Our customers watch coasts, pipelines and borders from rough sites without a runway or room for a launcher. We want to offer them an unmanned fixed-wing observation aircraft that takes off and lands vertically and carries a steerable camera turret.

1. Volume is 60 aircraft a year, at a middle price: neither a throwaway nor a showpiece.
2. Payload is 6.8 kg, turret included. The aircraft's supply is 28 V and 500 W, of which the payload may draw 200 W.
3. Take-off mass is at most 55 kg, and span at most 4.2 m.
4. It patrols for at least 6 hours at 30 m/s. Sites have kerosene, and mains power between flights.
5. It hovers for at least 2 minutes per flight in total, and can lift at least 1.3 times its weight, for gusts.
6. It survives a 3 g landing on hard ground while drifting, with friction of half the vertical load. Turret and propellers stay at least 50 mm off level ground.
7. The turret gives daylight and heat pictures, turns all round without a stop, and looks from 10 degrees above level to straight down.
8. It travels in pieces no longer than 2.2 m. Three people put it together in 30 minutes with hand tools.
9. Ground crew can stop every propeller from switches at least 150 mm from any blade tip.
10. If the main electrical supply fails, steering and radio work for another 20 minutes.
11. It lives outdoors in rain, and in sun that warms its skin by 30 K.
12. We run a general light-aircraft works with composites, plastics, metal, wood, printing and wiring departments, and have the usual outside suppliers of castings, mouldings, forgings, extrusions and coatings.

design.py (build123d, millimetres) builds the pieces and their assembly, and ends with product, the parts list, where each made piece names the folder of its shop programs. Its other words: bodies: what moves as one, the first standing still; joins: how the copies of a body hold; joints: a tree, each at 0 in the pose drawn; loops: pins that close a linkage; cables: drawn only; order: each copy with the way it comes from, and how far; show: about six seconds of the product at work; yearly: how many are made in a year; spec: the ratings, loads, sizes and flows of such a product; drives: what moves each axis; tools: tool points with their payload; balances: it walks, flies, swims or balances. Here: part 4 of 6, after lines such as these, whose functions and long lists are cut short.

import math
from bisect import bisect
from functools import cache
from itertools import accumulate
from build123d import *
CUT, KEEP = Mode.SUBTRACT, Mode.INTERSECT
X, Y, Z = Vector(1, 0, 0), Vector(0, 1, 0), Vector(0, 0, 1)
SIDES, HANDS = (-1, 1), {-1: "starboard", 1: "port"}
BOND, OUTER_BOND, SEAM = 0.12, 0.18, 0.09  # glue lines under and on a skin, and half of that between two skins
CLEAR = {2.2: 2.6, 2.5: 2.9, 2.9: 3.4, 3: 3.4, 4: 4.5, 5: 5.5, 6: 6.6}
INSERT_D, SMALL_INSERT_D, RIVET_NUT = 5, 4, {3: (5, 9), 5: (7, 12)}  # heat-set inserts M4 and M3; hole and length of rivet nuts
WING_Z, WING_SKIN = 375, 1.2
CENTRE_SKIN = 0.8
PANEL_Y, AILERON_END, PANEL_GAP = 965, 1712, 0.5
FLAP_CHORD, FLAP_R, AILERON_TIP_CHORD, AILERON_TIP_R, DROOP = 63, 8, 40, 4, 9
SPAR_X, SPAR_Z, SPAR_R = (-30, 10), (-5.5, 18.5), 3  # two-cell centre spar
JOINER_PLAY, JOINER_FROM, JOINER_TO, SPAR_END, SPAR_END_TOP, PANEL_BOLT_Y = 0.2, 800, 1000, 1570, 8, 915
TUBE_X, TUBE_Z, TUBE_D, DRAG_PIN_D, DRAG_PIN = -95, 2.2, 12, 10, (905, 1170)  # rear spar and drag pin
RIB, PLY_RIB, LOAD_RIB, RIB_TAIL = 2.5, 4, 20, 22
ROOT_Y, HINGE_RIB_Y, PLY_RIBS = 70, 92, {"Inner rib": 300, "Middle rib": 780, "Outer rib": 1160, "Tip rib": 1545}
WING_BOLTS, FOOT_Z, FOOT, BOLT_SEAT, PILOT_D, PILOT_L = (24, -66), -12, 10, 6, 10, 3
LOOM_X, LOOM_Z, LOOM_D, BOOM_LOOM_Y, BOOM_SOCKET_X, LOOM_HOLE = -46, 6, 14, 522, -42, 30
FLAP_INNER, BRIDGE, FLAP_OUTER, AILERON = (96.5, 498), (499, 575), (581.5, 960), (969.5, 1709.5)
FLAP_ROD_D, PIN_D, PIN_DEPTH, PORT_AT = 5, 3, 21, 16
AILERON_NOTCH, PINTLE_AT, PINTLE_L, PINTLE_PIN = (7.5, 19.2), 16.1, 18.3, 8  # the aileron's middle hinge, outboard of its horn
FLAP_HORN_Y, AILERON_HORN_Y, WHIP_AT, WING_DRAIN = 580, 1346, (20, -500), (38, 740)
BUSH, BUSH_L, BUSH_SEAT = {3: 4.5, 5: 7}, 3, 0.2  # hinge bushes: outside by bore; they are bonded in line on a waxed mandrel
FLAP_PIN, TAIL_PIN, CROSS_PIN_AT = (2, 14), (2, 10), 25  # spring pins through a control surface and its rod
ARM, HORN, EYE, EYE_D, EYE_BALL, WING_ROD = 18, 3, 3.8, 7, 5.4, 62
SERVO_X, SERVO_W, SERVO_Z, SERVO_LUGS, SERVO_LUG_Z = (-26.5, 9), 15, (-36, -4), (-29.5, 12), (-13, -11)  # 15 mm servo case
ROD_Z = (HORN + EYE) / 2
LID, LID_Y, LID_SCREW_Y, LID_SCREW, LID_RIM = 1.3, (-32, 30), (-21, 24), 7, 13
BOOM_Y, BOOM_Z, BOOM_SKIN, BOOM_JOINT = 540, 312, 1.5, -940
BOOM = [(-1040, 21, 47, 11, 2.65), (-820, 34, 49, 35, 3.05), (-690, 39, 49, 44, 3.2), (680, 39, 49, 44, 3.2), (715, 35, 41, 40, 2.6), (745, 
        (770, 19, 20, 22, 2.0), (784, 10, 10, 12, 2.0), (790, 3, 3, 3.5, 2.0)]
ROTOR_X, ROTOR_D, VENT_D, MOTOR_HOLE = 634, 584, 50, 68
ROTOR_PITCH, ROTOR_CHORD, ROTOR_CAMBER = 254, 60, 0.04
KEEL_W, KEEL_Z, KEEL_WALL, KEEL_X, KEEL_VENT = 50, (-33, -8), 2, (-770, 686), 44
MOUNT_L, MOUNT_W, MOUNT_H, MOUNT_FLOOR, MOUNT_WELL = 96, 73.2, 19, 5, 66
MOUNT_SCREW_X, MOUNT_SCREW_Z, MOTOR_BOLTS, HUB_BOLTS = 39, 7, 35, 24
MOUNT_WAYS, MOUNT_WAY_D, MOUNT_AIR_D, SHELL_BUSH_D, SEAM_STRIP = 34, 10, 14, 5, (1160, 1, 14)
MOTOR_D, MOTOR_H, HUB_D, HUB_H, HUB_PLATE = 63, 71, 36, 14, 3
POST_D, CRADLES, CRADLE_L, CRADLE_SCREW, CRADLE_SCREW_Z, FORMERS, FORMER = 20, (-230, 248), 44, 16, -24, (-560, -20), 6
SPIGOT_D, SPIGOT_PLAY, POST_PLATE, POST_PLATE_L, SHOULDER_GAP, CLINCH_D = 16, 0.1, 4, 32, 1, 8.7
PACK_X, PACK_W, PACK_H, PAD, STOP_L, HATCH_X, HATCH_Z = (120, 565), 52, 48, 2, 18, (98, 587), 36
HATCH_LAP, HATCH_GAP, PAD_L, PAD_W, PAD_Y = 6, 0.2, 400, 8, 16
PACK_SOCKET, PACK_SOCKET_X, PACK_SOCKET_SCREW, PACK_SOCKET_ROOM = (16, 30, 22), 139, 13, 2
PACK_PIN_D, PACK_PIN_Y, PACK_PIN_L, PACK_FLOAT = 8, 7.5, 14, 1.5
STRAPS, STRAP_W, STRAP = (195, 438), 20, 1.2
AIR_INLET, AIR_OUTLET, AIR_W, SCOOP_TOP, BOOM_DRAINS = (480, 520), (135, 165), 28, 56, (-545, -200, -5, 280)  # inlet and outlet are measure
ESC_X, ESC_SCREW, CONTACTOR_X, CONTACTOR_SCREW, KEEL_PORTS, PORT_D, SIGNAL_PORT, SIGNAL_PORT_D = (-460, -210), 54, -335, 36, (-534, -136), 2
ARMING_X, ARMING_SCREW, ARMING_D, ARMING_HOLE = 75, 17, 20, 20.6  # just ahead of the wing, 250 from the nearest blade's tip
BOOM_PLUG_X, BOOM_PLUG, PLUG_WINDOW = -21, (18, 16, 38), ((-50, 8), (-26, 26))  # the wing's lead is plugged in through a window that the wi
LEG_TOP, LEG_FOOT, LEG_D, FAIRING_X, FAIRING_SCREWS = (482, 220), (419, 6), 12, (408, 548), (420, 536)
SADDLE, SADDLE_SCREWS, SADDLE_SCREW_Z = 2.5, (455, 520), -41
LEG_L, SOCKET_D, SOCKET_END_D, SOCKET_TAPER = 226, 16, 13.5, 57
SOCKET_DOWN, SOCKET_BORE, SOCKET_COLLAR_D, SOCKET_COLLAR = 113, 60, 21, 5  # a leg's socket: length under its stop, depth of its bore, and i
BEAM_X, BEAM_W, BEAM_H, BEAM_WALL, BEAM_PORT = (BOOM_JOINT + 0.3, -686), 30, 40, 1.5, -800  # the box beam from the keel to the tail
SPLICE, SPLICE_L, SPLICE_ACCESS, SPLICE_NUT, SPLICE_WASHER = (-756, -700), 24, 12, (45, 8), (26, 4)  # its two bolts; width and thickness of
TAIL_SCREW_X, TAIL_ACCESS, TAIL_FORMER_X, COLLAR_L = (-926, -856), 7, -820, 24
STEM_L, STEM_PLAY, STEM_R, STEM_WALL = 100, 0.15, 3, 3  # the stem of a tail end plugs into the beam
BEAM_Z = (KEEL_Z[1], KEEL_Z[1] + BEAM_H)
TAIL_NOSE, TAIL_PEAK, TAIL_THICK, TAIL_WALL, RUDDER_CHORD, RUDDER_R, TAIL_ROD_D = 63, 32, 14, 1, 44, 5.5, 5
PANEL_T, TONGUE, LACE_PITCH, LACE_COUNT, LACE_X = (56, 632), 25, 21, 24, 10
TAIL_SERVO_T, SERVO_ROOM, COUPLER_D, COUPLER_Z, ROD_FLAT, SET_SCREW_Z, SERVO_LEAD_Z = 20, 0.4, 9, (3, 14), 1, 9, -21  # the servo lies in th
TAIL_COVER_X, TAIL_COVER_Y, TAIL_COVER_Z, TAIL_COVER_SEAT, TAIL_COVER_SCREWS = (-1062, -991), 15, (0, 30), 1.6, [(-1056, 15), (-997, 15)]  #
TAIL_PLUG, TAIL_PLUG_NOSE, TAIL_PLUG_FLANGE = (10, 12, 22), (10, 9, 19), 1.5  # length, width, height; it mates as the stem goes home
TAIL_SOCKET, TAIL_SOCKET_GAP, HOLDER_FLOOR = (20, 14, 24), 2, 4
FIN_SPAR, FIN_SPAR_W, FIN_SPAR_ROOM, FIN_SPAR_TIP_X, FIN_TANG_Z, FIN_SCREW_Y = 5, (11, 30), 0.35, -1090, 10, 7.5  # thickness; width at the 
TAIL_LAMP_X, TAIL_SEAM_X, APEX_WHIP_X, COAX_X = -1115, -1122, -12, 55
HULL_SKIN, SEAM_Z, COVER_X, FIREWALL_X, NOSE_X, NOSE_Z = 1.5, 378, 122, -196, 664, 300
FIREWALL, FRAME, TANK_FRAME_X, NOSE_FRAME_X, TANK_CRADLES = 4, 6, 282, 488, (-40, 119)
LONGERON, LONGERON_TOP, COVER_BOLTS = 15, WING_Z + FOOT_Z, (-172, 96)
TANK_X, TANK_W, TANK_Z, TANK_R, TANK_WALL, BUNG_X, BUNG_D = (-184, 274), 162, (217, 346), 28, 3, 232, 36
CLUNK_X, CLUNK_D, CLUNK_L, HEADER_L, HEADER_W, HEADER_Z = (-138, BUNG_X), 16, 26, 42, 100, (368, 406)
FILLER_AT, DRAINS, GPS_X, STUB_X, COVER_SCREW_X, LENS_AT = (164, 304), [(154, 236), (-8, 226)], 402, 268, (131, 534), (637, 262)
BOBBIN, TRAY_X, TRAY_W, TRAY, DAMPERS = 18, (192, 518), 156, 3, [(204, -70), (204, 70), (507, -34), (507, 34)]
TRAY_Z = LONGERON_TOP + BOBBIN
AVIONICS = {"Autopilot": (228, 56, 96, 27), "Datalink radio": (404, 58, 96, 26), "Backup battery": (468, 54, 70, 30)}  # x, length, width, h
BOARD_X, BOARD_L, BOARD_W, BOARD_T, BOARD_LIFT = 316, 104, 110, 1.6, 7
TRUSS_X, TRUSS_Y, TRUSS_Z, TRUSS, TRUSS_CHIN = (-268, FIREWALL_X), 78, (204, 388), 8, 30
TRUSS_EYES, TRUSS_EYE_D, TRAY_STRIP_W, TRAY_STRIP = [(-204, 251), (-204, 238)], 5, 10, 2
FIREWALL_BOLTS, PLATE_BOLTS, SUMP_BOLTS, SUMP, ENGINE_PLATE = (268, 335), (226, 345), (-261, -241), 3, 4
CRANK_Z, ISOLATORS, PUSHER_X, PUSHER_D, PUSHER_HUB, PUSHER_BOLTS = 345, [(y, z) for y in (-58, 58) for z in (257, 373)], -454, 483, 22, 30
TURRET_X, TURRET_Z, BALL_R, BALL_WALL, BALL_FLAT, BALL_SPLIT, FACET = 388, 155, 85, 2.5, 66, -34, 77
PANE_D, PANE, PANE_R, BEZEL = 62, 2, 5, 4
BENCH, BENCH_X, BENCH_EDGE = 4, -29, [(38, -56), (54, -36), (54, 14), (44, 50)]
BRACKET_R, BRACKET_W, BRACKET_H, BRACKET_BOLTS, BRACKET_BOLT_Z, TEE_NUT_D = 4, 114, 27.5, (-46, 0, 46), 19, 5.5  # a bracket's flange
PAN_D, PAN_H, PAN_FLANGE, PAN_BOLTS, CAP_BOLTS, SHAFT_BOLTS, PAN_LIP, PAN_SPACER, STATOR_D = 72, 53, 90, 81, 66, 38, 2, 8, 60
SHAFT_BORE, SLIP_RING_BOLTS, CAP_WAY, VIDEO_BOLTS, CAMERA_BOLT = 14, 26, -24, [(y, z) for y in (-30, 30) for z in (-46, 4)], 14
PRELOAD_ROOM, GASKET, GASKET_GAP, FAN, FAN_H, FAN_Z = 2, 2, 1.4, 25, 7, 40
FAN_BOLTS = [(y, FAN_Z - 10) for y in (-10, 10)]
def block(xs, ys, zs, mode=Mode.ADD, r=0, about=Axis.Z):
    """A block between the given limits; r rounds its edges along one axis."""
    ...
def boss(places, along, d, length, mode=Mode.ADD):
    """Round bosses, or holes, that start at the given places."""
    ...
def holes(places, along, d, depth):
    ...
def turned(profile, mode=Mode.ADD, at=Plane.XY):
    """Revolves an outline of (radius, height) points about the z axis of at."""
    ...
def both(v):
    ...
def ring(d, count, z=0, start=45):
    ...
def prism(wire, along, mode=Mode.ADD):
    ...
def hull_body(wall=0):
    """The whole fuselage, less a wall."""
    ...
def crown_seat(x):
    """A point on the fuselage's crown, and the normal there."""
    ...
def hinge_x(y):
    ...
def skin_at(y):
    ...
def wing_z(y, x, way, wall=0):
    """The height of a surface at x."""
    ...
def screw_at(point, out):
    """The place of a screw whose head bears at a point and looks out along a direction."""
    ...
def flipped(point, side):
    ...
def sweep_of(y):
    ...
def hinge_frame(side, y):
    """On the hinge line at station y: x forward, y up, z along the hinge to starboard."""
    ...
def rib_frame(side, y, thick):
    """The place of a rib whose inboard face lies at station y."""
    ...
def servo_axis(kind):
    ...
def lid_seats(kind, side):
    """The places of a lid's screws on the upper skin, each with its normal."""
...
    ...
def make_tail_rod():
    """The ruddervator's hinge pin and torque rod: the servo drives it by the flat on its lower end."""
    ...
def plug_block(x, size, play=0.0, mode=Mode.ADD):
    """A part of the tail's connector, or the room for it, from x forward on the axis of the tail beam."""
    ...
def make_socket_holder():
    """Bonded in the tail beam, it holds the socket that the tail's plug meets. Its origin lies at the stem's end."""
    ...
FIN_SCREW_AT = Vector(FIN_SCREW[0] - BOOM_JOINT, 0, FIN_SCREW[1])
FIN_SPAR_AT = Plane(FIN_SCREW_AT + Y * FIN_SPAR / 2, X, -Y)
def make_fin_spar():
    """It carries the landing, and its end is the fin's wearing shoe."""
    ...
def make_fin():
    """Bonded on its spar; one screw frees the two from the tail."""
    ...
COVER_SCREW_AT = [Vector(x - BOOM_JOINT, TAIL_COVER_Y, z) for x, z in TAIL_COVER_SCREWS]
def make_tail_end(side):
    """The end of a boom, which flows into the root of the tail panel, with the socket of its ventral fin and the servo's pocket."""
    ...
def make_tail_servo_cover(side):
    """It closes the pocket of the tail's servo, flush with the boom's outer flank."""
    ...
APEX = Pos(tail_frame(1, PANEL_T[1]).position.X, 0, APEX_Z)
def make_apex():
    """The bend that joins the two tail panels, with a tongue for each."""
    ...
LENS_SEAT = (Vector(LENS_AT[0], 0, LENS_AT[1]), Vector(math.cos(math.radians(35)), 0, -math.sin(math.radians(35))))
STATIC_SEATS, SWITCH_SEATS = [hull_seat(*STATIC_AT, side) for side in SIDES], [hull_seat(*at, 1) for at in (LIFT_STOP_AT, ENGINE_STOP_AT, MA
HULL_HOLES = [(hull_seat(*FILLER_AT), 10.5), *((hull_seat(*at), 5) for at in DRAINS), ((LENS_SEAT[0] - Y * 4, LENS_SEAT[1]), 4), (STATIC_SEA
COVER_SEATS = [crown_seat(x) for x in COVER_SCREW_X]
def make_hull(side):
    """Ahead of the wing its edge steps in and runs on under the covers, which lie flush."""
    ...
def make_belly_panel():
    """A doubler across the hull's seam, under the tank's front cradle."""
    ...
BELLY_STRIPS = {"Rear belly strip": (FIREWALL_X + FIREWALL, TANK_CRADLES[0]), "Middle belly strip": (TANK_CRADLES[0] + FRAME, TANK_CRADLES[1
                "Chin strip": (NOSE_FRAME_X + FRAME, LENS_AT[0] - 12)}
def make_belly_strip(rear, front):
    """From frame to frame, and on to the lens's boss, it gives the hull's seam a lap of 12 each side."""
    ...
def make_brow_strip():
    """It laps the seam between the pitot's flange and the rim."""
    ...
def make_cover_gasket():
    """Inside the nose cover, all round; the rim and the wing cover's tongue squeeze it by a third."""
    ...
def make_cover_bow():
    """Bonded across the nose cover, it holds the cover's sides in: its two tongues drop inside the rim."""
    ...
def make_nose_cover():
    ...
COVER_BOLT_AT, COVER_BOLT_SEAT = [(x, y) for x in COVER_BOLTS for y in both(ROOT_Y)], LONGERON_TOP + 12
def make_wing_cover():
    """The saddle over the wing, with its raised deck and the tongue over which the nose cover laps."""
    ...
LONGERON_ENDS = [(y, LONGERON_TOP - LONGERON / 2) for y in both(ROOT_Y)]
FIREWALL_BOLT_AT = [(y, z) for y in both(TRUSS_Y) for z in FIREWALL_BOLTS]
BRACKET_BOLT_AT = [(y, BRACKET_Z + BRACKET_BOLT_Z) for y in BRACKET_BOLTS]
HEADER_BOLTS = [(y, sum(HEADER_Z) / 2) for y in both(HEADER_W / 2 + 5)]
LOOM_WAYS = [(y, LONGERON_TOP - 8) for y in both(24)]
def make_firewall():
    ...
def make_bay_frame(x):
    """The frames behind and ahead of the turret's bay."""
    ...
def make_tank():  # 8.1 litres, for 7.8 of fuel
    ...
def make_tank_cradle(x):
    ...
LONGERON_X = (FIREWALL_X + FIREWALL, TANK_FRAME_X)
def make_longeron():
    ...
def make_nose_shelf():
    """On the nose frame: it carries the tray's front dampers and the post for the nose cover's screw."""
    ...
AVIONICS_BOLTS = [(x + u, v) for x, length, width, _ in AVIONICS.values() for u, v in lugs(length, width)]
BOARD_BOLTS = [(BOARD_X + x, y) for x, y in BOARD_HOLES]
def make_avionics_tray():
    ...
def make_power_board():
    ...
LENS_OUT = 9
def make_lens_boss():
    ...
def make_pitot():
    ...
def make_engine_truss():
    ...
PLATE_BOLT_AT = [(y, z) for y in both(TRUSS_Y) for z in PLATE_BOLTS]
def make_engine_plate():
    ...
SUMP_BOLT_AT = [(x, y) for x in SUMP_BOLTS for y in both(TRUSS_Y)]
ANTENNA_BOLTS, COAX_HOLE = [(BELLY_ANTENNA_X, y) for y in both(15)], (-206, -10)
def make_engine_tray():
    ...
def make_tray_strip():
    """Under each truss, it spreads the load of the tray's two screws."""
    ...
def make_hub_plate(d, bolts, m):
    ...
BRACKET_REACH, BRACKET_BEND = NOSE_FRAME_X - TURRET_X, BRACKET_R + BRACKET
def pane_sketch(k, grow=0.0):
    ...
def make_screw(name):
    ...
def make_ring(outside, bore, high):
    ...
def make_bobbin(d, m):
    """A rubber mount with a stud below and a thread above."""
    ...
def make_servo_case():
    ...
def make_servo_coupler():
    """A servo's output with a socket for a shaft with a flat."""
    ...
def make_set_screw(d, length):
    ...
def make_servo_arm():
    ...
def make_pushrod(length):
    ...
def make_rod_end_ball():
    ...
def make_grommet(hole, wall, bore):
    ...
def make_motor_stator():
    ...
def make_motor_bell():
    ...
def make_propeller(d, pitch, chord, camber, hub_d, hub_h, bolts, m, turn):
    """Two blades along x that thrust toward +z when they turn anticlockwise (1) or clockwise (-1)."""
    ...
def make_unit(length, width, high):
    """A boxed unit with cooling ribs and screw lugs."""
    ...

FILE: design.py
def make_motor_controller():
    with BuildPart() as part:
        block(both(ESC_SCREW - 6), both(18), (0, 22), r=3)
        block(both(ESC_SCREW + 4), both(8), (0, 2), r=3)
        for y in range(-12, 13, 6):
            block(both(ESC_SCREW), (y - 1.8, y + 1.8), (15, 22), CUT)
        holes([(x, 0, 0) for x in both(ESC_SCREW)], Z, CLEAR[3], 2)
    return part.part


def make_contactor():
    with BuildPart() as part:
        block(both(CONTACTOR_SCREW - 6), both(18), (0, 34), r=3)
        block(both(CONTACTOR_SCREW + 4), both(8), (0, 2), r=3)
        holes([(x, 0, 0) for x in both(CONTACTOR_SCREW)], Z, CLEAR[3], 2)
    return part.part


ARMING_H = BOOM_TOP - KEEL_Z[1] + 0.2


def make_arming_socket():
    with BuildPart() as part:
        block(both(ARMING_SCREW + 5), both(12), (0, 2), r=4)
        turned([(0, 0), (ARMING_D / 2, 0), (ARMING_D / 2, ARMING_H), (7.5, ARMING_H), (7, ARMING_H - 0.5), (7, ARMING_H - 20), (0, ARMING_H - 20)])
        holes([(x, 0, 0) for x in both(ARMING_SCREW)], Z, CLEAR[3], 2)
    return part.part


def make_arming_plug():
    """Its cap covers the hole in the shell; its finger ring lies folded flat."""
    with BuildPart() as part:
        turned([(0, -19), (6.5, -19), (7, -18.5), (7, 0), (12, 0), (12, 3), (10, 5), (0, 5)])
        with BuildSketch(Plane.XY.offset(1.2)):
            with Locations((0, 9)):
                SlotOverall(48, 30, rotation=90)
                SlotOverall(43.6, 25.6, rotation=90, mode=CUT)
            with Locations((0, -12)):
                Rectangle(40, 20, mode=CUT)
            Rectangle(28, 4)
        extrude(amount=2.2)
    return part.part


def make_pack_socket():
    """The sprung contacts, which float in its two bores, are left out."""
    length, width, high = PACK_SOCKET
    with BuildPart() as part:
        block(both(length / 2), both(width / 2), (0, high), r=2)
        block(both(PACK_SOCKET_SCREW + 4), both(8), (0, 2), r=3)
        holes([(x, 0, 0) for x in both(PACK_SOCKET_SCREW)], Z, CLEAR[3], 2)
        holes([(0, y, high) for y in both(PACK_PIN_Y)], -Z, PACK_PIN_D + 2 * PACK_FLOAT, PACK_PIN_L)
    return part.part


def make_lift_pack():
    """Two pins in a recess under its rear end meet the socket as it is lowered; its case stays clear of the socket. It is lifted out by the loop on top."""
    length, middle, roof = PACK_X[1] - PACK_X[0], PACK_SOCKET_X - PACK_X[0], PACK_SOCKET[2] - PAD + PACK_SOCKET_ROOM
    with BuildPart() as part:
        block((0, length), both(PACK_W / 2), (0, PACK_H), r=6, about=Axis.X)
        block((0, 2 * middle), both(PACK_SOCKET[1] / 2 + PACK_SOCKET_ROOM), (0, roof), CUT)
        boss([(middle, y, roof) for y in both(PACK_PIN_Y)], -Z, PACK_PIN_D, PACK_PIN_L)
        loop = [length / 2 + u for u in both(STRAP_W / 2)]
        block(loop, both(18), (PACK_H - 2, PACK_H + 5), r=2, about=Axis.X)
        block(loop, both(18 - STRAP), (PACK_H, PACK_H + 5 - STRAP), CUT, 1, Axis.X)
    return part.part


def make_tail_plug():
    with BuildPart() as part:
        plug_block(-TAIL_PLUG[0], TAIL_PLUG)
        plug_block(0, (TAIL_PLUG_FLANGE, *TAIL_PLUG[1:]), 3)
        plug_block(TAIL_PLUG_FLANGE, TAIL_PLUG_NOSE)
        chamfer(part.faces().sort_by(Axis.X)[-1].edges(), 1.5)
    return part.part


def make_tail_socket():
    with BuildPart() as part:
        plug_block(TAIL_SOCKET_GAP, TAIL_SOCKET)
        plug_block(TAIL_SOCKET_GAP, TAIL_PLUG_NOSE, 0.1, CUT)
        chamfer(part.faces().sort_by(Axis.X)[0].inner_wires()[0].edges(), 1)
    return part.part


def make_header_tank():
    with BuildPart() as part:
        block((0, HEADER_L), both(HEADER_W / 2), HEADER_Z, r=12, about=Axis.Y)
        block((0, 2.5), both(HEADER_BOLTS[1][0] + 4), [sum(HEADER_Z) / 2 + z for z in both(6)], r=3, about=Axis.X)
        holes([(0, *at) for at in HEADER_BOLTS], X, CLEAR[3], 2.5)
    return part.part


def make_wave_spring():
    """Three waves of flat wire, with a gap; drawn 0.15 into each face that it presses."""
    rise, wires = (PRELOAD_ROOM + 0.3 - 0.4) / 2, []
    for k in range(37):
        a = math.radians(4 + 352 * k / 36)
        wires.append(Wire.make_polygon([(r * math.cos(a), r * math.sin(a), rise * math.sin(3 * a) + z) for r, z in ((16.2, -0.2), (18.2, -0.2), (18.2, 0.2), (16.2, 0.2))]))
    with BuildPart() as part:
        add(Solid.make_loft(wires))
    return part.part


def make_fan():
    with BuildPart() as part:
        block(both(FAN / 2), (FAN_Z - FAN / 2, FAN_Z + FAN / 2), (-FAN_H, 0), r=2)
        turned([(4, -FAN_H), (9, -FAN_H), (9, -1), (4, -1)], CUT, Plane((0, FAN_Z + 1, 0)))
        block(both(8), (FAN_Z + 6, FAN_Z + FAN / 2), (1 - FAN_H, -1), CUT)
        holes([(*at, 0) for at in FAN_BOLTS], -Z, 3.2, FAN_H)
    return part.part


def make_block(length, width, high, r=2):
    with BuildPart() as part:
        block(both(length / 2), both(width / 2), (0, high), r=r, about=Axis.X if length > 200 else Axis.Z)
    return part.part


def make_pack_strap():
    """It runs round the pack and under the keel, and stays in the boom."""
    with BuildPart() as part:
        for grow, mode in ((STRAP, Mode.ADD), (0, CUT)):
            for zs, r in (((KEEL_Z[0] - grow, 10), 3), ((-10, KEEL_Z[1] + PAD + PACK_H + grow), 6)):
                block(both(STRAP_W / 2), both(PACK_W / 2 + grow), zs, mode, r + grow, Axis.X)
    return part.part


def make_turned(profile):
    with BuildPart() as part:
        turned(profile)
    return part.part


def make_crown_antenna(x, profile):
    """An antenna whose sealing foot fits the nose cover."""
    point, _ = crown_seat(x)
    with BuildPart() as part:
        turned([(0, -8), (profile[0][0], -8), *profile], at=Plane(point))
        add(hull_body(-BOND), mode=CUT)
    return part.part


def make_wing_whip():
    x, y = WHIP_AT
    with BuildPart() as part:
        turned([(0, 10), (7, 10), (7, 28), (3, 34), (2.5, 76), (0, 77)])
        prism(Plane((hinge_x(-y) - x, 20, 0), X, -Y) * wing_profile(-y, BOND), -Y * 40, CUT)
    return part.part


def make_belly_antenna():
    with BuildPart() as part:
        block(both(17), both(21), (-5, 0), r=5)
        turned([(0, -81), (5, -80), (6, -16), (9, -12), (9, -4), (0, -4)])
        holes([(0, y, 0) for _, y in ANTENNA_BOLTS], -Z, CLEAR[3], 5)
    return part.part


def make_stop_switch():
    with BuildPart() as part:
        block(both(6.5), both(4), (-13, -3))
        block(both(5), both(0.4), (-18.1, -13))
        turned([(0, -3), (3, -3), (3, 5), (1.35, 5), (1.65, 13.5), (0, 14.7)])
    return part.part


def make_pane(k):
    with BuildPart() as part:
        extrude(pane_sketch(k), PANE, Z)
    return part.part


def make_camera(width, high, length):
    with BuildPart() as part:
        block(both(width / 2), both(high / 2), (0, length - 26), r=4)
        turned([(0, 0), (width / 2 - 3, 0), (width / 2 - 3, length - 12), (width / 2 - 1, length - 12), (width / 2 - 1, length), (width / 2 - 4, length), (0, length - 3)])
        holes([(u, 0, 0) for u in both(CAMERA_BOLT)], Z, 3, 8)
    return part.part


def make_video_board():
    with BuildPart() as part:
        block(both(35), (-51, 9), (-8.6, -7), r=4)
        block(both(20), (-41, -1), (-18, -8.6))
        boss([(*at, -7) for at in VIDEO_BOLTS], Z, 5.5, 7)
        holes([(*at, -10) for at in VIDEO_BOLTS], Z, 3.2, 10)
    return part.part


def make_slip_ring():
    with BuildPart() as part:
        turned([(3.05, 0), (16.5, 0), (16.5, 2.5), (8, 2.5), (8, 26), (0, 26), (0, 20), (3.05, 20)])
        holes(ring(SLIP_RING_BOLTS, 2, start=90), Z, CLEAR[3], 2.5)
    return part.part


def make_stator(high):
    with BuildPart() as part:
        turned([(21, 0), (STATOR_D / 2, 0), (STATOR_D / 2, high), (21, high)])
        holes(ring(50, 12), Z, 4.5, high)
    return part.part


# ======================================================================== Places
WING = Pos(0, 0, WING_Z)
TURRET = Pos(TURRET_X, 0, TURRET_Z)
FORWARD, AFT = (lambda x: Plane((x, 0, 0), Y, X).location), (lambda x, z=CRANK_Z: Plane((x, 0, z), Y, -X).location)
BOOMS = [Pos(0, s * BOOM_Y, BOOM_Z) for s in SIDES]
ROTORS = [boom * Pos(x, 0, KEEL_Z[1]) for boom in BOOMS for x in ROTOR_XS]  # starboard rear and front, port rear and front
BLADE_ANGLES, PUSHER_ANGLE = (-108, -67, 26, 6), 50
MOTORS = [place * Pos(0, 0, MOUNT_FLOOR) for place in ROTORS]
BELLS = [place * Rot(0, 0, angle) for place, angle in zip(MOTORS, BLADE_ANGLES)]
HUBS = [place * Pos(0, 0, MOTOR_H) for place in BELLS]
PUSHER = AFT(PUSHER_X) * Rot(0, 0, 180 - PUSHER_ANGLE)
UP, DOWN = Rot(0, 0, 0), Rot(180, 0, 0)


class Linkage:
    """A servo with its arm, pushrod and horn. The servo lies outboard of the arm."""

    def __init__(self, kind, side):
        self.kind, self.side, self.name = kind, side, f"{HANDS[side]} {kind}"
        self.frame = hinge_frame(side, FLAP_HORN_Y if kind == "flap" else AILERON_HORN_Y)
        u, v = servo_axis(kind)
        self.arm = self.frame * Pos(u, v) * Rot(0, 90 - 90 * side, 0)
        self.case = self.arm * Rot(0, 0, 180 * ((kind == "flap") == (side > 0)))
        self.horn = self.frame * Pos(0, 0, -HORN / 2)
        self.rod = self.frame * Pos(0, ARM, side * ROD_Z) * Rot(0, 0, math.degrees(math.atan2(v, u)))
        self.balls = [self.frame * Pos(x, y + ARM, side * ROD_Z) * (UP if side > 0 else DOWN) for x, y in ((u, v), (0, 0))]
        self.pins = [ball * Pos(0, 0, EYE / 2) for ball in self.balls]
        self.axis, self.up = self.frame.z_axis.direction, self.frame.y_axis.direction
        self.free = self.axis * side  # from the servo toward its pushrod

    def along(self, length, *at):
        return self.frame * Pos(*(at or (0, 0)), self.side * length)


LINKS = [Linkage(kind, side) for kind in ("flap", "aileron") for side in SIDES]
FLAP_LINKS, AILERON_LINKS = LINKS[:2], LINKS[2:]
ALONG_THE_TAIL = lambda s, t: tail_frame(s, t) * Rot(0, 90 - 90 * s, 0)  # z up the hinge, y out of the upper face
COUPLERS = [ALONG_THE_TAIL(s, TAIL_SERVO_T) for s in SIDES]
TAIL_SERVOS = [place * Rot(0, 0, 90 + 90 * s) for place, s in zip(COUPLERS, SIDES)]
PIN_L = 24
AILERON_AT = [hinge_frame(s, AILERON[0]) * Rot(0, 0, DROOP) * (DOWN if s > 0 else UP) for s in SIDES]
FLAP_RODS = [hinge_frame(s, FLAP_ROD_Y[0]) * Rot(0, 0, DROOP) * (DOWN if s > 0 else UP) for s in SIDES]
UP_THE_TAIL = lambda s, t: tail_frame(s, t) * (UP if s > 0 else DOWN)
AILERON_BUSHES = [(y - AILERON[0]) / math.cos(sweep_of(AILERON_HORN_Y)) for y in (PANEL_RIB_Y + RIB / 2, AILERON_HORN_Y - SERVO_LUG_Z[0] + RIB / 2, AILERON_END + 0.2 + BUSH_L / 2)]
FAIRING_AT = (-39, 1329)
FORK_SIDES = [TURRET * Rot(0, 0, 90 - 90 * s) for s in SIDES]
TILT = [place * Plane((0, 0, 0), X, Y).location for place in FORK_SIDES]  # z runs outward along the tilt axis
BENCH_AT = TURRET * FORWARD(BENCH_X)
LEGS = [Plane((LEG_FOOT[0], s * BOOM_Y, LEG_FOOT[1]), Y.cross(LEG_UP), LEG_UP).location for s in SIDES]
ENGINE_PLATE_X = TRUSS_X[0] - ENGINE_PLATE
SUMP_Z = TRUSS_Z[0] - SUMP
BOARD_Z = TRAY_Z + TRAY + BOARD_LIFT
GPS = [(19, 9), (18, 19), (14, 27), (8, 32), (0, 33)]
STUB = [(13, 22), (12, 33), (0, 34)]
PANEL_PLUG = [(0, 0), (LOOM_D / 2 - 0.05, 0), (LOOM_D / 2 - 0.05, RIB + 0.95), (9, RIB + 0.95), (9, RIB + 3), (6, RIB + 3), (5, 18), (0, 18)]
WHIP = [(0, 0), (3, 0), (3, 18), (2, 22), (2, 112), (2.8, 113), (2.8, 124), (0, 125)]
LAMP = [(0, 0), (3, 0), (3, 10), (4.2, 10), (3.6, 31), (0, 33)]
NUT_PLATE = [(1.5, 0), (1.5, -4), (2.8, -4), (2.8, -0.8), (5, -0.8), (5, 0)]
LID_SEATS = [lid_seats(link.kind, link.side) for link in LINKS]
BUNG = [(0, -9), (17, -9), (BUNG_D / 2 + 1.2, -5), (BUNG_D / 2 + 0.4, -4), (BUNG_D / 2 + 0.4, 0.8), (23, 0.8), (23, 5), (9, 5), (9, 16), (0, 16)]
FILLER = [(0, -10), (5.1, -10), (5.1, 0.4), (8, 0.4), (8, 2), (5, 3.5), (0, 3.5)]
NOSE_CAMERA = [(0, -4.5), (7, -4.5), (7, 0), (4, 1.2), (0, 1.5)]
STATIC_PORT = [(0.6, -9), (1.4, -9), (1.9, -4), (1.9, 0), (4.5, 0), (4.5, 0.2), (3, 0.5), (0.6, 0.5)]
GROUND_SOCKET = [(0, 14), (4, 14), (4, 8), (5, 8), (5, 0), (6.5, 0), (6.5, -2), (5.5, -6), (0, -6)]
CLINCH_NUT = [(3, -0.9), (CLINCH_D / 2, -0.9), (CLINCH_D / 2, 0), (5.5, 0), (5.5, 4), (3, 4)]
TEE_NUT = [(2, -5), (TEE_NUT_D / 2, -5), (TEE_NUT_D / 2, 0), (7.5, 0), (7.5, 1), (2, 1)]  # its prongs are left out
CLUNK = [(0, -CLUNK_L / 2), (CLUNK_D / 2 - 2, -CLUNK_L / 2), (CLUNK_D / 2, 2 - CLUNK_L / 2), (CLUNK_D / 2, CLUNK_L / 2 - 6), (3, CLUNK_L / 2 - 4), (2, CLUNK_L / 2), (0, CLUNK_L / 2)]
CLUNK_Z, STEM_END = TANK_Z[0] + TANK_WALL + CLUNK_D / 2, BOOM_JOINT + STEM_L
TAIL_ENDS = [boom * Pos(BOOM_JOINT, 0, 0) for boom in BOOMS]
BRACKET_SEATS = [(Vector(TURRET_X + way * BRACKET_REACH, *at), X * way) for way in SIDES for at in BRACKET_BOLT_AT]
SHELL_BUSH_LIFT = 0.3  # the screw's head bears on the bush, and leaves the shell room to move
SHELL_BUSH = [(1.5, 0), (1.5, -2.5), (4, -2.5), (4, -2), (SHELL_BUSH_D / 2, -2), (SHELL_BUSH_D / 2, 0)]


def pan_rotor(high, bore, hub):
    return [(bore / 2 + 0.03, 0), (hub / 2, 0), (hub / 2, 1), (20.5, 1), (20.5, high), (bore / 2 + 0.03, high)]


def seated(seats, *places, lift=0.15):
    return [place * screw_at(point + normal * lift, normal) for place in places or (Pos(),) for point, normal in seats]


if __name__ == "__main__":
    screw = cache(make_screw)
    ring_of, bobbin, insert = cache(make_ring), make_bobbin(16, 4), make_turned([(2, 0), (2, -8), (INSERT_D / 2, -8), (INSERT_D / 2, 0)])
    ribs = {name: make_rib(*size) for name, size in (HINGE_RIBS | {name: (y, PLY_RIB) for name, y in PLY_RIBS.items()}).items()}

    def copies(part, places):
        return [place * part for place in places]

    def rib_pair(name):
        y, thick = HINGE_RIBS[name][:2] if name in HINGE_RIBS else (PLY_RIBS[name], PLY_RIB)
        return copies(ribs[name], [rib_frame(s, y, thick) for s in SIDES])

    def web_pair(name):
        return copies(make_web(name), [web_frame(name, s) for s in SIDES])

    def strip_pair(name):
        return copies(make_centre_strip(name), [strip_frame(name, s) for s in SIDES])

    def wing_grommets(ways, bore):
        return [WING * Pos(x, y, wing_z(y, x, -1) - 0.1) * make_grommet(d, CENTRE_SKIN + 0.2, bore) for (x, y), d in ways]

    def bushes(d, places):
        return copies(ring_of(BUSH[d], d + 0.05, BUSH_L), [place * Pos(0, 0, -BUSH_L / 2) for place in places])

    def cross_pins(size, places):
        return copies(rod(*size), [place * Rot(90, 0, 0) * Pos(0, 0, -size[1] / 2) for place in places])

    def on_booms(part, places):
        return copies(part, [boom * place for boom in BOOMS for place in places])

    def at_points(part, place, points, z=0, turn=UP):
        return copies(part, [place * Pos(*p[:2], z) * turn for p in points])

    assembly = Compound(children=[
        WING * make_centre_upper_skin(),  # Centre upper skin
        WING * make_centre_lower_skin(),  # Centre lower skin
        WING * make_centre_spar(),  # Centre spar
        WING * Pos(TUBE_X, PANEL_Y - PANEL_GAP, TUBE_Z) * Rot(90, 0, 0) * make_rear_spar(),  # Rear spar
        *copies(make_load_rib(ROOT_Y), [rib_frame(s, ROOT_Y - LOAD_RIB / 2, LOAD_RIB) for s in SIDES]),  # Root rib
        *copies(make_load_rib(BOOM_Y), [rib_frame(s, BOOM_Y - LOAD_RIB / 2, LOAD_RIB) for s in SIDES]),  # Boom rib
        *rib_pair("Hinge rib"),  # Hinge rib
        *rib_pair("Inner rib"),  # Inner rib
        *rib_pair("Middle rib"),  # Middle rib
        *rib_pair("End rib"),  # End rib
        *web_pair("Inner spar web"),  # Inner spar web
        *web_pair("Middle spar web"),  # Middle spar web
        *web_pair("Inner nose web"),  # Inner nose web
        *web_pair("Middle nose web"),  # Middle nose web
        *web_pair("Inner rear web"),  # Inner rear web
        *web_pair("Middle rear web"),  # Middle rear web
        *web_pair("Flap web"),  # Flap web
        *strip_pair("Inner nose strip"),  # Inner nose strip
        *strip_pair("Middle nose strip"),  # Middle nose strip
        *wing_grommets(LOWER_HOLES[:1], 25),  # Loom grommet
        *wing_grommets(LOWER_HOLES[1:3], 9),  # Wing grommet
        *copies(make_servo_rib("flap"), [k.along(SERVO_LUG_Z[0] - RIB / 2) * Pos(0, 0, -RIB / 2) for k in FLAP_LINKS]),  # Flap servo rib
        *copies(make_flap_bridge(), [hinge_frame(s, sum(BRIDGE) / 2) for s in SIDES]),  # Flap bridge
        *copies(make_flap(FLAP_INNER), [hinge_frame(s, sum(FLAP_INNER) / 2) * Rot(0, 0, DROOP) * (DOWN if s > 0 else UP) for s in SIDES]),  # Inner flap
        *copies(make_flap(FLAP_OUTER), [k.along(-(HORN + hinge_length(FLAP_OUTER)) / 2) * Rot(0, 0, DROOP) * (DOWN if k.side > 0 else UP) for k in FLAP_LINKS]),  # Outer flap
        *copies(make_flap_rod(), FLAP_RODS),  # Flap rod
        *bushes(FLAP_ROD_D, [place * Pos(0, 0, z) for place in FLAP_RODS for z in FLAP_BUSHES]),  # Flap bush
        *cross_pins(FLAP_PIN, [place * Pos(0, 0, z) for place in FLAP_RODS for z in FLAP_PINS]),  # Flap pin
        *copies(make_horn("flap"), [k.horn for k in FLAP_LINKS]),  # Flap horn
        WING * make_servo_lid("flap", -1),  # Starboard flap lid
        WING * make_servo_lid("flap", 1),  # Port flap lid
        WING * Pos(*WHIP_AT) * make_wing_whip(),  # Wing whip
        screw_at((SPAR_X[0] - 1, WHIP_AT[1], WING_Z + LOOM_Z), X) * ring_of(4.9, 3.6, SPAR_X[1] - SPAR_X[0] + 2),  # Cable sleeve
        *copies(ring_of(LOOM_D - 0.1, 12, 40), [screw_at((LOOM_X, s * (ROOT_Y - LOAD_RIB / 2 - 3), WING_Z + LOOM_Z), Y * s) for s in SIDES]),  # Root sleeve
        *copies(ring_of(LOOM_D - 0.1, 12, LOAD_RIB + 2), [screw_at((LOOM_X, s * (BOOM_Y - LOAD_RIB / 2 - 1), WING_Z + LOOM_Z), Y * s) for s in SIDES]),  # Boom sleeve

        WING * make_outer_upper_skin(-1),  # Starboard upper skin
        WING * make_outer_upper_skin(1),  # Port upper skin
        WING * make_outer_lower_skin(-1),  # Starboard lower skin
        WING * make_outer_lower_skin(1),  # Port lower skin
        WING * Pos(0, -AILERON_END, 0) * make_winglet(-1),  # Starboard winglet
        WING * Pos(0, AILERON_END, 0) * make_winglet(1),  # Port winglet
        *copies(make_outer_spar(), [Plane((JOINER_X, s * PANEL_Y, WING_Z), Y * s, X * s).location for s in SIDES]),  # Outer spar
        *copies(make_drag_pin(), [screw_at((TUBE_X, s * DRAG_PIN[0], WING_Z + TUBE_Z), Y * s) for s in SIDES]),  # Drag pin
        *rib_pair("Panel rib"),  # Panel rib
        *rib_pair("Outer rib"),  # Outer rib
        *rib_pair("Tip rib"),  # Tip rib
        *web_pair("Outer spar web"),  # Outer spar web
        *web_pair("Tip spar web"),  # Tip spar web
        *web_pair("Outer rear web"),  # Outer rear web
        *web_pair("Tip rear web"),  # Tip rear web
        *web_pair("Aileron web"),  # Aileron web
        *web_pair("Tip aileron web"),  # Tip aileron web
        WING * make_outer_strip("nose strip", -1),  # Starboard nose strip
        WING * make_outer_strip("nose strip", 1),  # Port nose strip
        WING * make_outer_strip("tip strip", -1),  # Starboard tip strip
        WING * make_outer_strip("tip strip", 1),  # Port tip strip
        *copies(make_servo_rib("aileron"), [k.along(SERVO_LUG_Z[0] - RIB / 2) * Pos(0, 0, -RIB / 2) for k in AILERON_LINKS]),  # Aileron servo rib
        *copies(make_aileron(), AILERON_AT),  # Aileron
        *copies(rod(PIN_D, PIN_L), [place * Pos(0, 0, z) for place in AILERON_AT for z in (-4.5, AILERON_L + 10 - PIN_L)]),  # Aileron pin
        *bushes(PIN_D, [place * Pos(0, 0, z) for place in AILERON_AT for z in AILERON_BUSHES]),  # Aileron bush
        *copies(make_horn("aileron"), [k.horn for k in AILERON_LINKS]),  # Aileron horn
        *copies(make_pintle_plate(), [place * Pos(0, 0, AILERON_HORN_AT + PINTLE_AT) for place in AILERON_AT]),  # Pintle plate
        *copies(rod(PIN_D, PINTLE_PIN), [place * Pos(0, 0, AILERON_HORN_AT + PINTLE_AT + HORN - PINTLE_PIN) for place in AILERON_AT]),  # Pintle
        WING * make_servo_lid("aileron", -1),  # Starboard aileron lid
        WING * make_servo_lid("aileron", 1),  # Port aileron lid
        *copies(make_turned(NUT_PLATE), [place for seats in LID_SEATS for place in seated(seats, WING, lift=-skin_at(seats[0][0].Y) - BOND)]),  # Nut plate
        *copies(screw("ISO7380 M3x6"), seated(sum(LID_SEATS, []), WING, lift=OUTER_BOND + LID + 0.02)),  # Lid screw
        *copies(make_servo_fairing(), [WING * Pos(FAIRING_AT[0], s * FAIRING_AT[1], wing_z(FAIRING_AT[1], FAIRING_AT[0], -1) - 0.26) * DOWN for s in SIDES]),  # Servo fairing
        *copies(make_turned(PANEL_PLUG), [screw_at((LOOM_X, s * (PANEL_Y + way * 0.1), WING_Z + LOOM_Z), Y * s * way) for way in SIDES for s in SIDES]),  # Panel connector
        *copies(screw("ISO7380 M4x12"), [WING * Pos(JOINER_X, s * PANEL_BOLT_Y, SPAR_Z[0]) * DOWN for s in SIDES]),  # Panel screw

        *copies(make_servo_case(), [k.case for k in LINKS] + TAIL_SERVOS),  # Servo
        *copies(screw("TAPPING 2.2x9.5"), [case * Pos(x, 0, SERVO_LUG_Z[0]) * DOWN for case in TAIL_SERVOS for x in SERVO_LUGS]),  # Tail servo screw
        *copies(make_servo_coupler(), COUPLERS),  # Servo coupler
        *copies(make_set_screw(3, 3), [place * screw_at((0, ROD_FLAT - TAIL_ROD_D / 2 - 3, SET_SCREW_Z), -Y) for place in COUPLERS]),  # Coupler screw
        *copies(make_servo_arm(), [k.arm for k in LINKS]),  # Servo arm
        *copies(screw("ISO4762 M2.5x5"), [k.case * Pos(x, 0, SERVO_LUG_Z[1]) for k in LINKS for x in SERVO_LUGS]),  # Servo screw
        *copies(make_pushrod(WING_ROD), [k.rod for k in LINKS]),  # Wing pushrod
        *copies(make_rod_end_ball(), [ball for k in LINKS for ball in k.balls]),  # Rod end ball
        *copies(screw("ISO4762 M2.5x8"), [k.pins[0] for k in LINKS]),  # Arm pin
        *copies(screw("ISO4762 M2.5x8"), [k.pins[1] for k in LINKS]),  # Horn pin
        *copies(screw("TAPPING 2.2x13"), [k.frame * Rot(0, 0, DROOP) * Pos(-PORT_AT, 0, k.side * HORN / 2) * (UP if k.side > 0 else DOWN) for k in FLAP_LINKS]),  # Horn screw

        *copies(make_boom_upper_shell(), BOOMS),  # Boom upper shell
        *copies(make_boom_lower_shell(), BOOMS),  # Boom lower shell
        *copies(make_hatch(), BOOMS),  # Battery hatch
        *on_booms(make_hatch([AIR_INLET, AIR_OUTLET]), [Rot(0, 0, 180)]),  # Controller hatch
        *on_booms(make_air_scoop(), [Pos(-sum(AIR_INLET) / 2, 0, 0)]),  # Air scoop
        *on_booms(make_grommet(SPLICE_ACCESS, BOOM_SKIN, 0), [Pos(x, 0, BOOM_TOP - BOOM_SKIN) for x in SPLICE]),  # Access plug
        *on_booms(make_seam_strip(), [Pos(0, y, 0) for y in both(BOOM[3][1] - BOOM_SKIN - 0.42 - SEAM_STRIP[1] / 2)]),  # Seam strip
        *copies(make_keel(), BOOMS),  # Keel
        *on_booms(make_grommet(PORT_D, KEEL_WALL, 23), [Pos(x, 0, KEEL_Z[1] - KEEL_WALL) for x in KEEL_PORTS]),  # Keel grommet
        *on_booms(make_grommet(SIGNAL_PORT_D, KEEL_WALL, 9), [Pos(SIGNAL_PORT, 0, KEEL_Z[1] - KEEL_WALL)]),  # Signal grommet
        *on_booms(make_grommet(SIGNAL_PORT_D, BEAM_WALL, 9), [Pos(BEAM_PORT, 0, BEAM_Z[0])]),  # Beam grommet
        *copies(make_tail_beam(), BOOMS),  # Tail beam
        *on_booms(make_splice_plate(*SPLICE_NUT, 6), [Pos(x, 0, KEEL_Z[1] - KEEL_WALL - SPLICE_NUT[1]) for x in SPLICE]),  # Keel splice plate
        *on_booms(make_splice_plate(*SPLICE_WASHER, CLEAR[6]), [Pos(x, 0, BEAM_Z[0] + BEAM_WALL) for x in SPLICE]),  # Beam splice plate
        *on_booms(screw("ISO4762 M6x16"), [Pos(x, 0, BEAM_Z[0] + BEAM_WALL + SPLICE_WASHER[1]) for x in SPLICE]),  # Splice bolt
        *on_booms(ring_of(RIVET_NUT[3][0], 3, RIVET_NUT[3][1]), [Pos(x, 0, KEEL_Z[1]) * DOWN for x in KEEL_SCREWS]),  # Small rivet nut
        *on_booms(ring_of(RIVET_NUT[5][0], 5, RIVET_NUT[5][1]), [Pos(x, 0, KEEL_Z[0]) for x in FAIRING_SCREWS]),  # Large rivet nut
        *copies(make_motor_mount(), ROTORS),  # Motor mount
        *copies(screw("ISO7380 M3x8"), seated(MOUNT_SEATS, *BOOMS, lift=SHELL_BUSH_LIFT)),  # Mount screw
        *copies(make_turned(SHELL_BUSH), seated(MOUNT_SEATS, *BOOMS, lift=SHELL_BUSH_LIFT)),  # Shell bush
        *on_booms(make_boom_post(), [Pos(x, 0, POST_Z) for x in WING_BOLTS]),  # Boom post
        *on_booms(make_post_plate(*POST_PLATES["Upper post plate"]), [Pos(x, 0, KEEL_Z[1]) for x in WING_BOLTS]),  # Upper post plate
        *on_booms(make_post_plate(*POST_PLATES["Inner post plate"]), [Pos(x, 0, POST_Z - POST_PLATE) for x in WING_BOLTS]),  # Inner post plate
        *on_booms(make_post_plate(*POST_PLATES["Lower post plate"]), [Pos(x, 0, KEEL_Z[0] - POST_PLATE) for x in WING_BOLTS]),  # Lower post plate
        *on_booms(make_turned(CLINCH_NUT), [Pos(x, 0, KEEL_Z[0] - POST_PLATE) * DOWN for x in WING_BOLTS]),  # Post nut
        *on_booms(make_boom_cradle(), [Pos(x, 0, 0) for x in CRADLES]),  # Boom cradle
        *copies(screw("TAPPING 2.9x9.5"), seated(CRADLE_SEATS, *BOOMS)),  # Cradle screw
        *on_booms(make_boom_former(), [FORWARD(x) for x in FORMERS]),  # Boom former
        *on_booms(make_tail_former(), [FORWARD(TAIL_FORMER_X)]),  # Tail former
        *copies(make_tail_collar(), BOOMS),  # Tail collar
        *on_booms(make_leg_block(), [Pos(sum(FAIRING_X) / 2, 0, 0)]),  # Leg block
        *on_booms(make_pack_stop(), [Pos(x, 0, 0) * Rot(0, 0, 180 * k) for k, x in enumerate(STOP_XS)]),  # Pack stop
        *on_booms(make_lift_pack(), [Pos(PACK_X[0], 0, KEEL_Z[1] + PAD)]),  # Lift pack
        *on_booms(make_pack_socket(), [Pos(PACK_SOCKET_X, 0, KEEL_Z[1])]),  # Pack socket
        *on_booms(make_block(PAD_L, PAD_W, PAD, 0.5), [Pos(PACK_X[1] - 3 - PAD_L / 2, y, KEEL_Z[1]) for y in both(PAD_Y)]),  # Pack pad
        *on_booms(make_pack_strap(), [Pos(x, 0, 0) for x in STRAPS]),  # Pack strap
        *on_booms(screw("ISO7380 M4x10"), [Pos(x, 0, HATCH_TOP) for x in STOP_XS]),  # Hatch screw
        *copies(insert, [boom * Pos(x, 0, BOOM_TOP + 0.1) for boom in BOOMS for x in STOP_XS]),  # Insert
        *on_booms(make_motor_controller(), [Pos(x, 0, KEEL_Z[1]) for x in ESC_X]),  # Motor controller
        *on_booms(make_contactor(), [Pos(CONTACTOR_X, 0, KEEL_Z[1])]),  # Lift contactor
        *on_booms(make_arming_socket(), [Pos(ARMING_X, 0, KEEL_Z[1])]),  # Arming socket
        *copies(make_arming_plug(), [boom * Pos(ARMING_X, 0, KEEL_Z[1] + ARMING_H) * Rot(0, 0, 90 + 90 * s) for boom, s in zip(BOOMS, SIDES)]),  # Arming plug
        *on_booms(screw("ISO7380 M3x10"), [Pos(x, 0, KEEL_Z[1] + 2) for x in KEEL_SCREWS]),  # Keel screw
        *on_booms(make_block(*BOOM_PLUG), [Pos(BOOM_PLUG_X, 0, KEEL_Z[1])]),  # Boom connector
        *copies(make_motor_stator(), MOTORS),  # Motor stator
        *copies(make_motor_bell(), BELLS),  # Motor bell
        *copies(screw("ISO4762 M4x12"), [place * Pos(at) * DOWN for place in ROTORS for at in ring(MOTOR_BOLTS, 4, -KEEL_WALL)]),  # Motor screw
        *copies(make_propeller(ROTOR_D, ROTOR_PITCH, ROTOR_CHORD, ROTOR_CAMBER, HUB_D, HUB_H, HUB_BOLTS, 4, 1), HUBS[1:3]),  # Anticlockwise rotor
        *copies(make_propeller(ROTOR_D, ROTOR_PITCH, ROTOR_CHORD, ROTOR_CAMBER, HUB_D, HUB_H, HUB_BOLTS, 4, -1), HUBS[::3]),  # Clockwise rotor
        *copies(make_hub_plate(HUB_D, HUB_BOLTS, 4), [hub * Pos(0, 0, HUB_H) for hub in HUBS]),  # Rotor plate
        *copies(screw("ISO7380 M4x25"), [hub * Pos(at) for hub in HUBS for at in ring(HUB_BOLTS, 4, HUB_H + HUB_PLATE)]),  # Rotor screw
        *on_booms(make_leg_fairing(), [Pos(LEG_TOP[0], 0, 0)]),  # Leg fairing
        *on_booms(screw("ISO7380 M5x25"), [Pos(x, 0, FAIRING_SEAT) * DOWN for x in FAIRING_SCREWS]),  # Fairing screw
        *copies(screw("TAPPING 2.9x9.5"), seated(SADDLE_SEATS, *BOOMS, lift=SADDLE + 0.3)),  # Saddle screw
        *copies(make_leg_socket(), [leg * Pos(0, 0, LEG_L - SOCKET_BORE + SOCKET_DOWN) for leg in LEGS]),  # Leg socket
        *copies(make_leg(), LEGS),  # Leg
        *copies(make_foot(), [Pos(LEG_FOOT[0], s * BOOM_Y, 0) for s in SIDES]),  # Foot

        TAIL_ENDS[0] * make_tail_end(-1),  # Starboard tail end
        TAIL_ENDS[1] * make_tail_end(1),  # Port tail end
        *copies(make_fin(), TAIL_ENDS),  # Fin
        *copies(make_fin_spar(), [end * FIN_SPAR_AT.location for end in TAIL_ENDS]),  # Fin spar
        *copies(screw("ISO4762 M3x10"), [end * screw_at(FIN_SCREW_AT + Y * s * FIN_SCREW_Y, Y * s) for end, s in zip(TAIL_ENDS, SIDES)]),  # Fin screw
        *copies(make_turned([(1.5, 0), (1.5, -6), (SMALL_INSERT_D / 2, -6), (SMALL_INSERT_D / 2, 0)]), seated(STEM_SEATS, *BOOMS, lift=0)),  # Tail insert
        *copies(screw("ISO7380 M3x8"), seated(BEAM_SEATS, *BOOMS, lift=0)),  # Tail screw
        *on_booms(make_tail_plug(), [Pos(STEM_END, 0, 0)]),  # Tail connector
        *on_booms(make_tail_socket(), [Pos(STEM_END, 0, 0)]),  # Tail socket
        *on_booms(make_socket_holder(), [Pos(STEM_END, 0, 0)]),  # Socket holder
        *copies(make_stabiliser(), [tail_frame(s, sum(PANEL_T) / 2) for s in SIDES]),  # Stabiliser
        *copies(make_tail_hinge(), [tail_frame(s, sum(PANEL_T) / 2) * Pos(0, 0, -HORN / 2) for s in SIDES]),  # Tail hinge
        *copies(make_ruddervator(), [UP_THE_TAIL(s, sum(RUDDER_T) / 2) for s in SIDES]),  # Ruddervator
        *copies(make_tail_rod(), [ALONG_THE_TAIL(s, TAIL_ROD_T[0]) for s in SIDES]),  # Tail rod
        *bushes(TAIL_ROD_D, [tail_frame(s, t) for s in SIDES for t in TAIL_BUSHES]),  # Tail bush
        *cross_pins(TAIL_PIN, [tail_frame(s, t) for s in SIDES for t in TAIL_PINS_T]),  # Tail pin
        TAIL_ENDS[0] * make_tail_servo_cover(-1),  # Starboard servo cover
        TAIL_ENDS[1] * make_tail_servo_cover(1),  # Port servo cover
        *copies(screw("TAPPING 2.2x9.5"), [end * screw_at(flipped(at + Y * TAIL_COVER_SEAT, s), Y * s) for end, s in zip(TAIL_ENDS, SIDES) for at in COVER_SCREW_AT]),  # Servo cover screw
        APEX * make_apex(),  # Apex
        APEX * Pos(APEX_WHIP_X, 0, 5) * make_turned(WHIP),  # Tail whip
        *on_booms(make_turned(LAMP), [Pos(TAIL_LAMP_X, 0, 34.5)]),  # Tail lamp

        make_hull(-1),  # Starboard hull
        make_hull(1),  # Port hull
        make_belly_panel(),  # Belly panel
        make_belly_strip(*BELLY_STRIPS["Rear belly strip"]),  # Rear belly strip

        make_belly_strip(*BELLY_STRIPS["Middle belly strip"]),  # Middle belly strip
        make_belly_strip(*BELLY_STRIPS["Front belly strip"]),  # Front belly strip
        make_belly_strip(*BELLY_STRIPS["Chin strip"]),  # Chin strip
        make_brow_strip(),  # Brow strip
        make_nose_cover(),  # Nose cover
        make_cover_gasket(),  # Cover gasket
        make_cover_bow(),  # Cover bow
        make_wing_cover(),  # Wing cover
        FORWARD(FIREWALL_X) * make_firewall(),  # Firewall
        *at_points(make_grommet(20, FIREWALL, 13), FORWARD(FIREWALL_X), LOOM_WAYS),  # Firewall grommet
        FORWARD(TANK_FRAME_X) * make_bay_frame(TANK_FRAME_X),  # Tank frame
        FORWARD(NOSE_FRAME_X) * make_bay_frame(NOSE_FRAME_X),  # Nose frame
        FORWARD(TANK_CRADLES[0]) * make_tank_cradle(TANK_CRADLES[0]),  # Rear tank cradle
        FORWARD(TANK_CRADLES[1]) * make_tank_cradle(TANK_CRADLES[1]),  # Front tank cradle
        make_tank(),  # Tank
        *copies(make_block(60, 50, TANK_X[0] - LONGERON_X[0] - 0.2), [FORWARD(x) * Pos(0, sum(TANK_Z) / 2) for x in (LONGERON_X[0], TANK_X[1] + 0.2)]),  # Tank pad
        *copies(make_block(FRAME, 96, 1, 0.5), [Pos(x + FRAME / 2, 0, TANK_Z[0] - 1) for x in TANK_CRADLES]),  # Cradle pad
        Pos(BUNG_X, 0, TANK_Z[1]) * make_turned(BUNG),  # Tank bung
        *copies(make_turned(CLUNK), [screw_at((x, 0, CLUNK_Z), -X * way) for x, way in zip(CLUNK_X, SIDES)]),  # Clunk
        Pos(LONGERON_X[0], 0, 0) * make_header_tank(),  # Header tank
        *at_points(screw("ISO7380 M3x6"), FORWARD(LONGERON_X[0]), HEADER_BOLTS, 2.5),  # Header screw
        seated([HULL_HOLES[0][0]], lift=0.05)[0] * make_turned(FILLER),  # Fuel coupling
        *copies(make_longeron(), [Pos(0, y, z) for y, z in LONGERON_ENDS]),  # Longeron
        *copies(screw("ISO4762 M4x16"), [screw_at((x, y, z), way) for x, way in ((FIREWALL_X, -X), (TANK_FRAME_X + FRAME + 0.8, X)) for y, z in LONGERON_ENDS]),  # Longeron screw
        *at_points(ring_of(9, 4.3, 0.8), FORWARD(TANK_FRAME_X + FRAME), LONGERON_ENDS),  # Frame washer
        *at_points(screw("ISO4762 M6x30"), WING, [at for at in WING_BOLT_AT if abs(at[1]) == ROOT_Y], BOLT_SEAT),  # Wing bolt
        *at_points(screw("ISO4762 M6x110"), WING, [at for at in WING_BOLT_AT if abs(at[1]) == BOOM_Y], BOLT_SEAT),  # Boom bolt
        *at_points(screw("ISO4762 M4x20"), Pos(), COVER_BOLT_AT, COVER_BOLT_SEAT),  # Wing cover screw
        make_nose_shelf(),  # Nose shelf
        *copies(insert, [Pos(*at, LONGERON_TOP) for at in DAMPERS[2:]] + seated(COVER_SEATS, lift=-HULL_SKIN - 0.4)),  # Insert
        *copies(screw("ISO7380 M4x10"), seated(COVER_SEATS, lift=0.3)),  # Nose cover screw
        make_crown_antenna(GPS_X, GPS),  # Satellite antenna
        make_crown_antenna(STUB_X, STUB),  # Stub antenna
        make_lens_boss(),  # Lens boss
        seated([LENS_SEAT], lift=LENS_OUT)[0] * make_turned(NOSE_CAMERA),  # Nose camera
        screw_at((NOSE_X + 0.05, 0, NOSE_Z), X) * make_pitot(),  # Pitot
        *copies(make_turned(STATIC_PORT), seated(STATIC_SEATS, lift=0.1)),  # Static port

        *at_points(bobbin, Pos(), DAMPERS, LONGERON_TOP),  # Tray damper
        Pos(0, 0, TRAY_Z) * make_avionics_tray(),  # Avionics tray
        *at_points(screw("ISO7380 M4x8"), Pos(), DAMPERS, TRAY_Z + TRAY),  # Tray screw
        Pos(AVIONICS["Autopilot"][0], 0, TRAY_Z + TRAY) * make_unit(*AVIONICS["Autopilot"][1:]),  # Autopilot
        Pos(AVIONICS["Datalink radio"][0], 0, TRAY_Z + TRAY) * make_unit(*AVIONICS["Datalink radio"][1:]),  # Datalink radio
        Pos(AVIONICS["Backup battery"][0], 0, TRAY_Z + TRAY) * make_unit(*AVIONICS["Backup battery"][1:]),  # Backup battery
        *at_points(screw("ISO7380 M3x6"), Pos(), AVIONICS_BOLTS, TRAY_Z + TRAY + 2.5),  # Avionics screw
        *at_points(ring_of(4.2, 3, TRAY + BOARD_LIFT), Pos(), BOARD_BOLTS, TRAY_Z),  # Standoff
        Pos(BOARD_X, 0, BOARD_Z) * make_power_board(),  # Power board
        *at_points(screw("ISO7380 M3x6"), Pos(), BOARD_BOLTS, BOARD_Z + BOARD_T),  # Board screw

        *copies(make_engine_truss(), [Plane((0, y + TRUSS / 2, 0), X, -Y).location for y in both(TRUSS_Y)]),  # Engine truss
        *at_points(screw("ISO4762 M4x12"), FORWARD(FIREWALL_X), FIREWALL_BOLT_AT, FIREWALL),  # Firewall screw
        FORWARD(ENGINE_PLATE_X) * make_engine_plate(),  # Engine plate
        *at_points(screw("ISO4762 M4x12"), FORWARD(ENGINE_PLATE_X), PLATE_BOLT_AT, 0, DOWN),  # Engine plate screw
        Pos(0, 0, SUMP_Z) * make_engine_tray(),  # Engine tray
        *copies(make_tray_strip(), [Pos(0, y, SUMP_Z - TRAY_STRIP) for y in both(TRUSS_Y)]),  # Tray strip
        *at_points(screw("ISO7380 M4x12"), Pos(), SUMP_BOLT_AT, SUMP_Z - TRAY_STRIP, DOWN),  # Engine tray screw
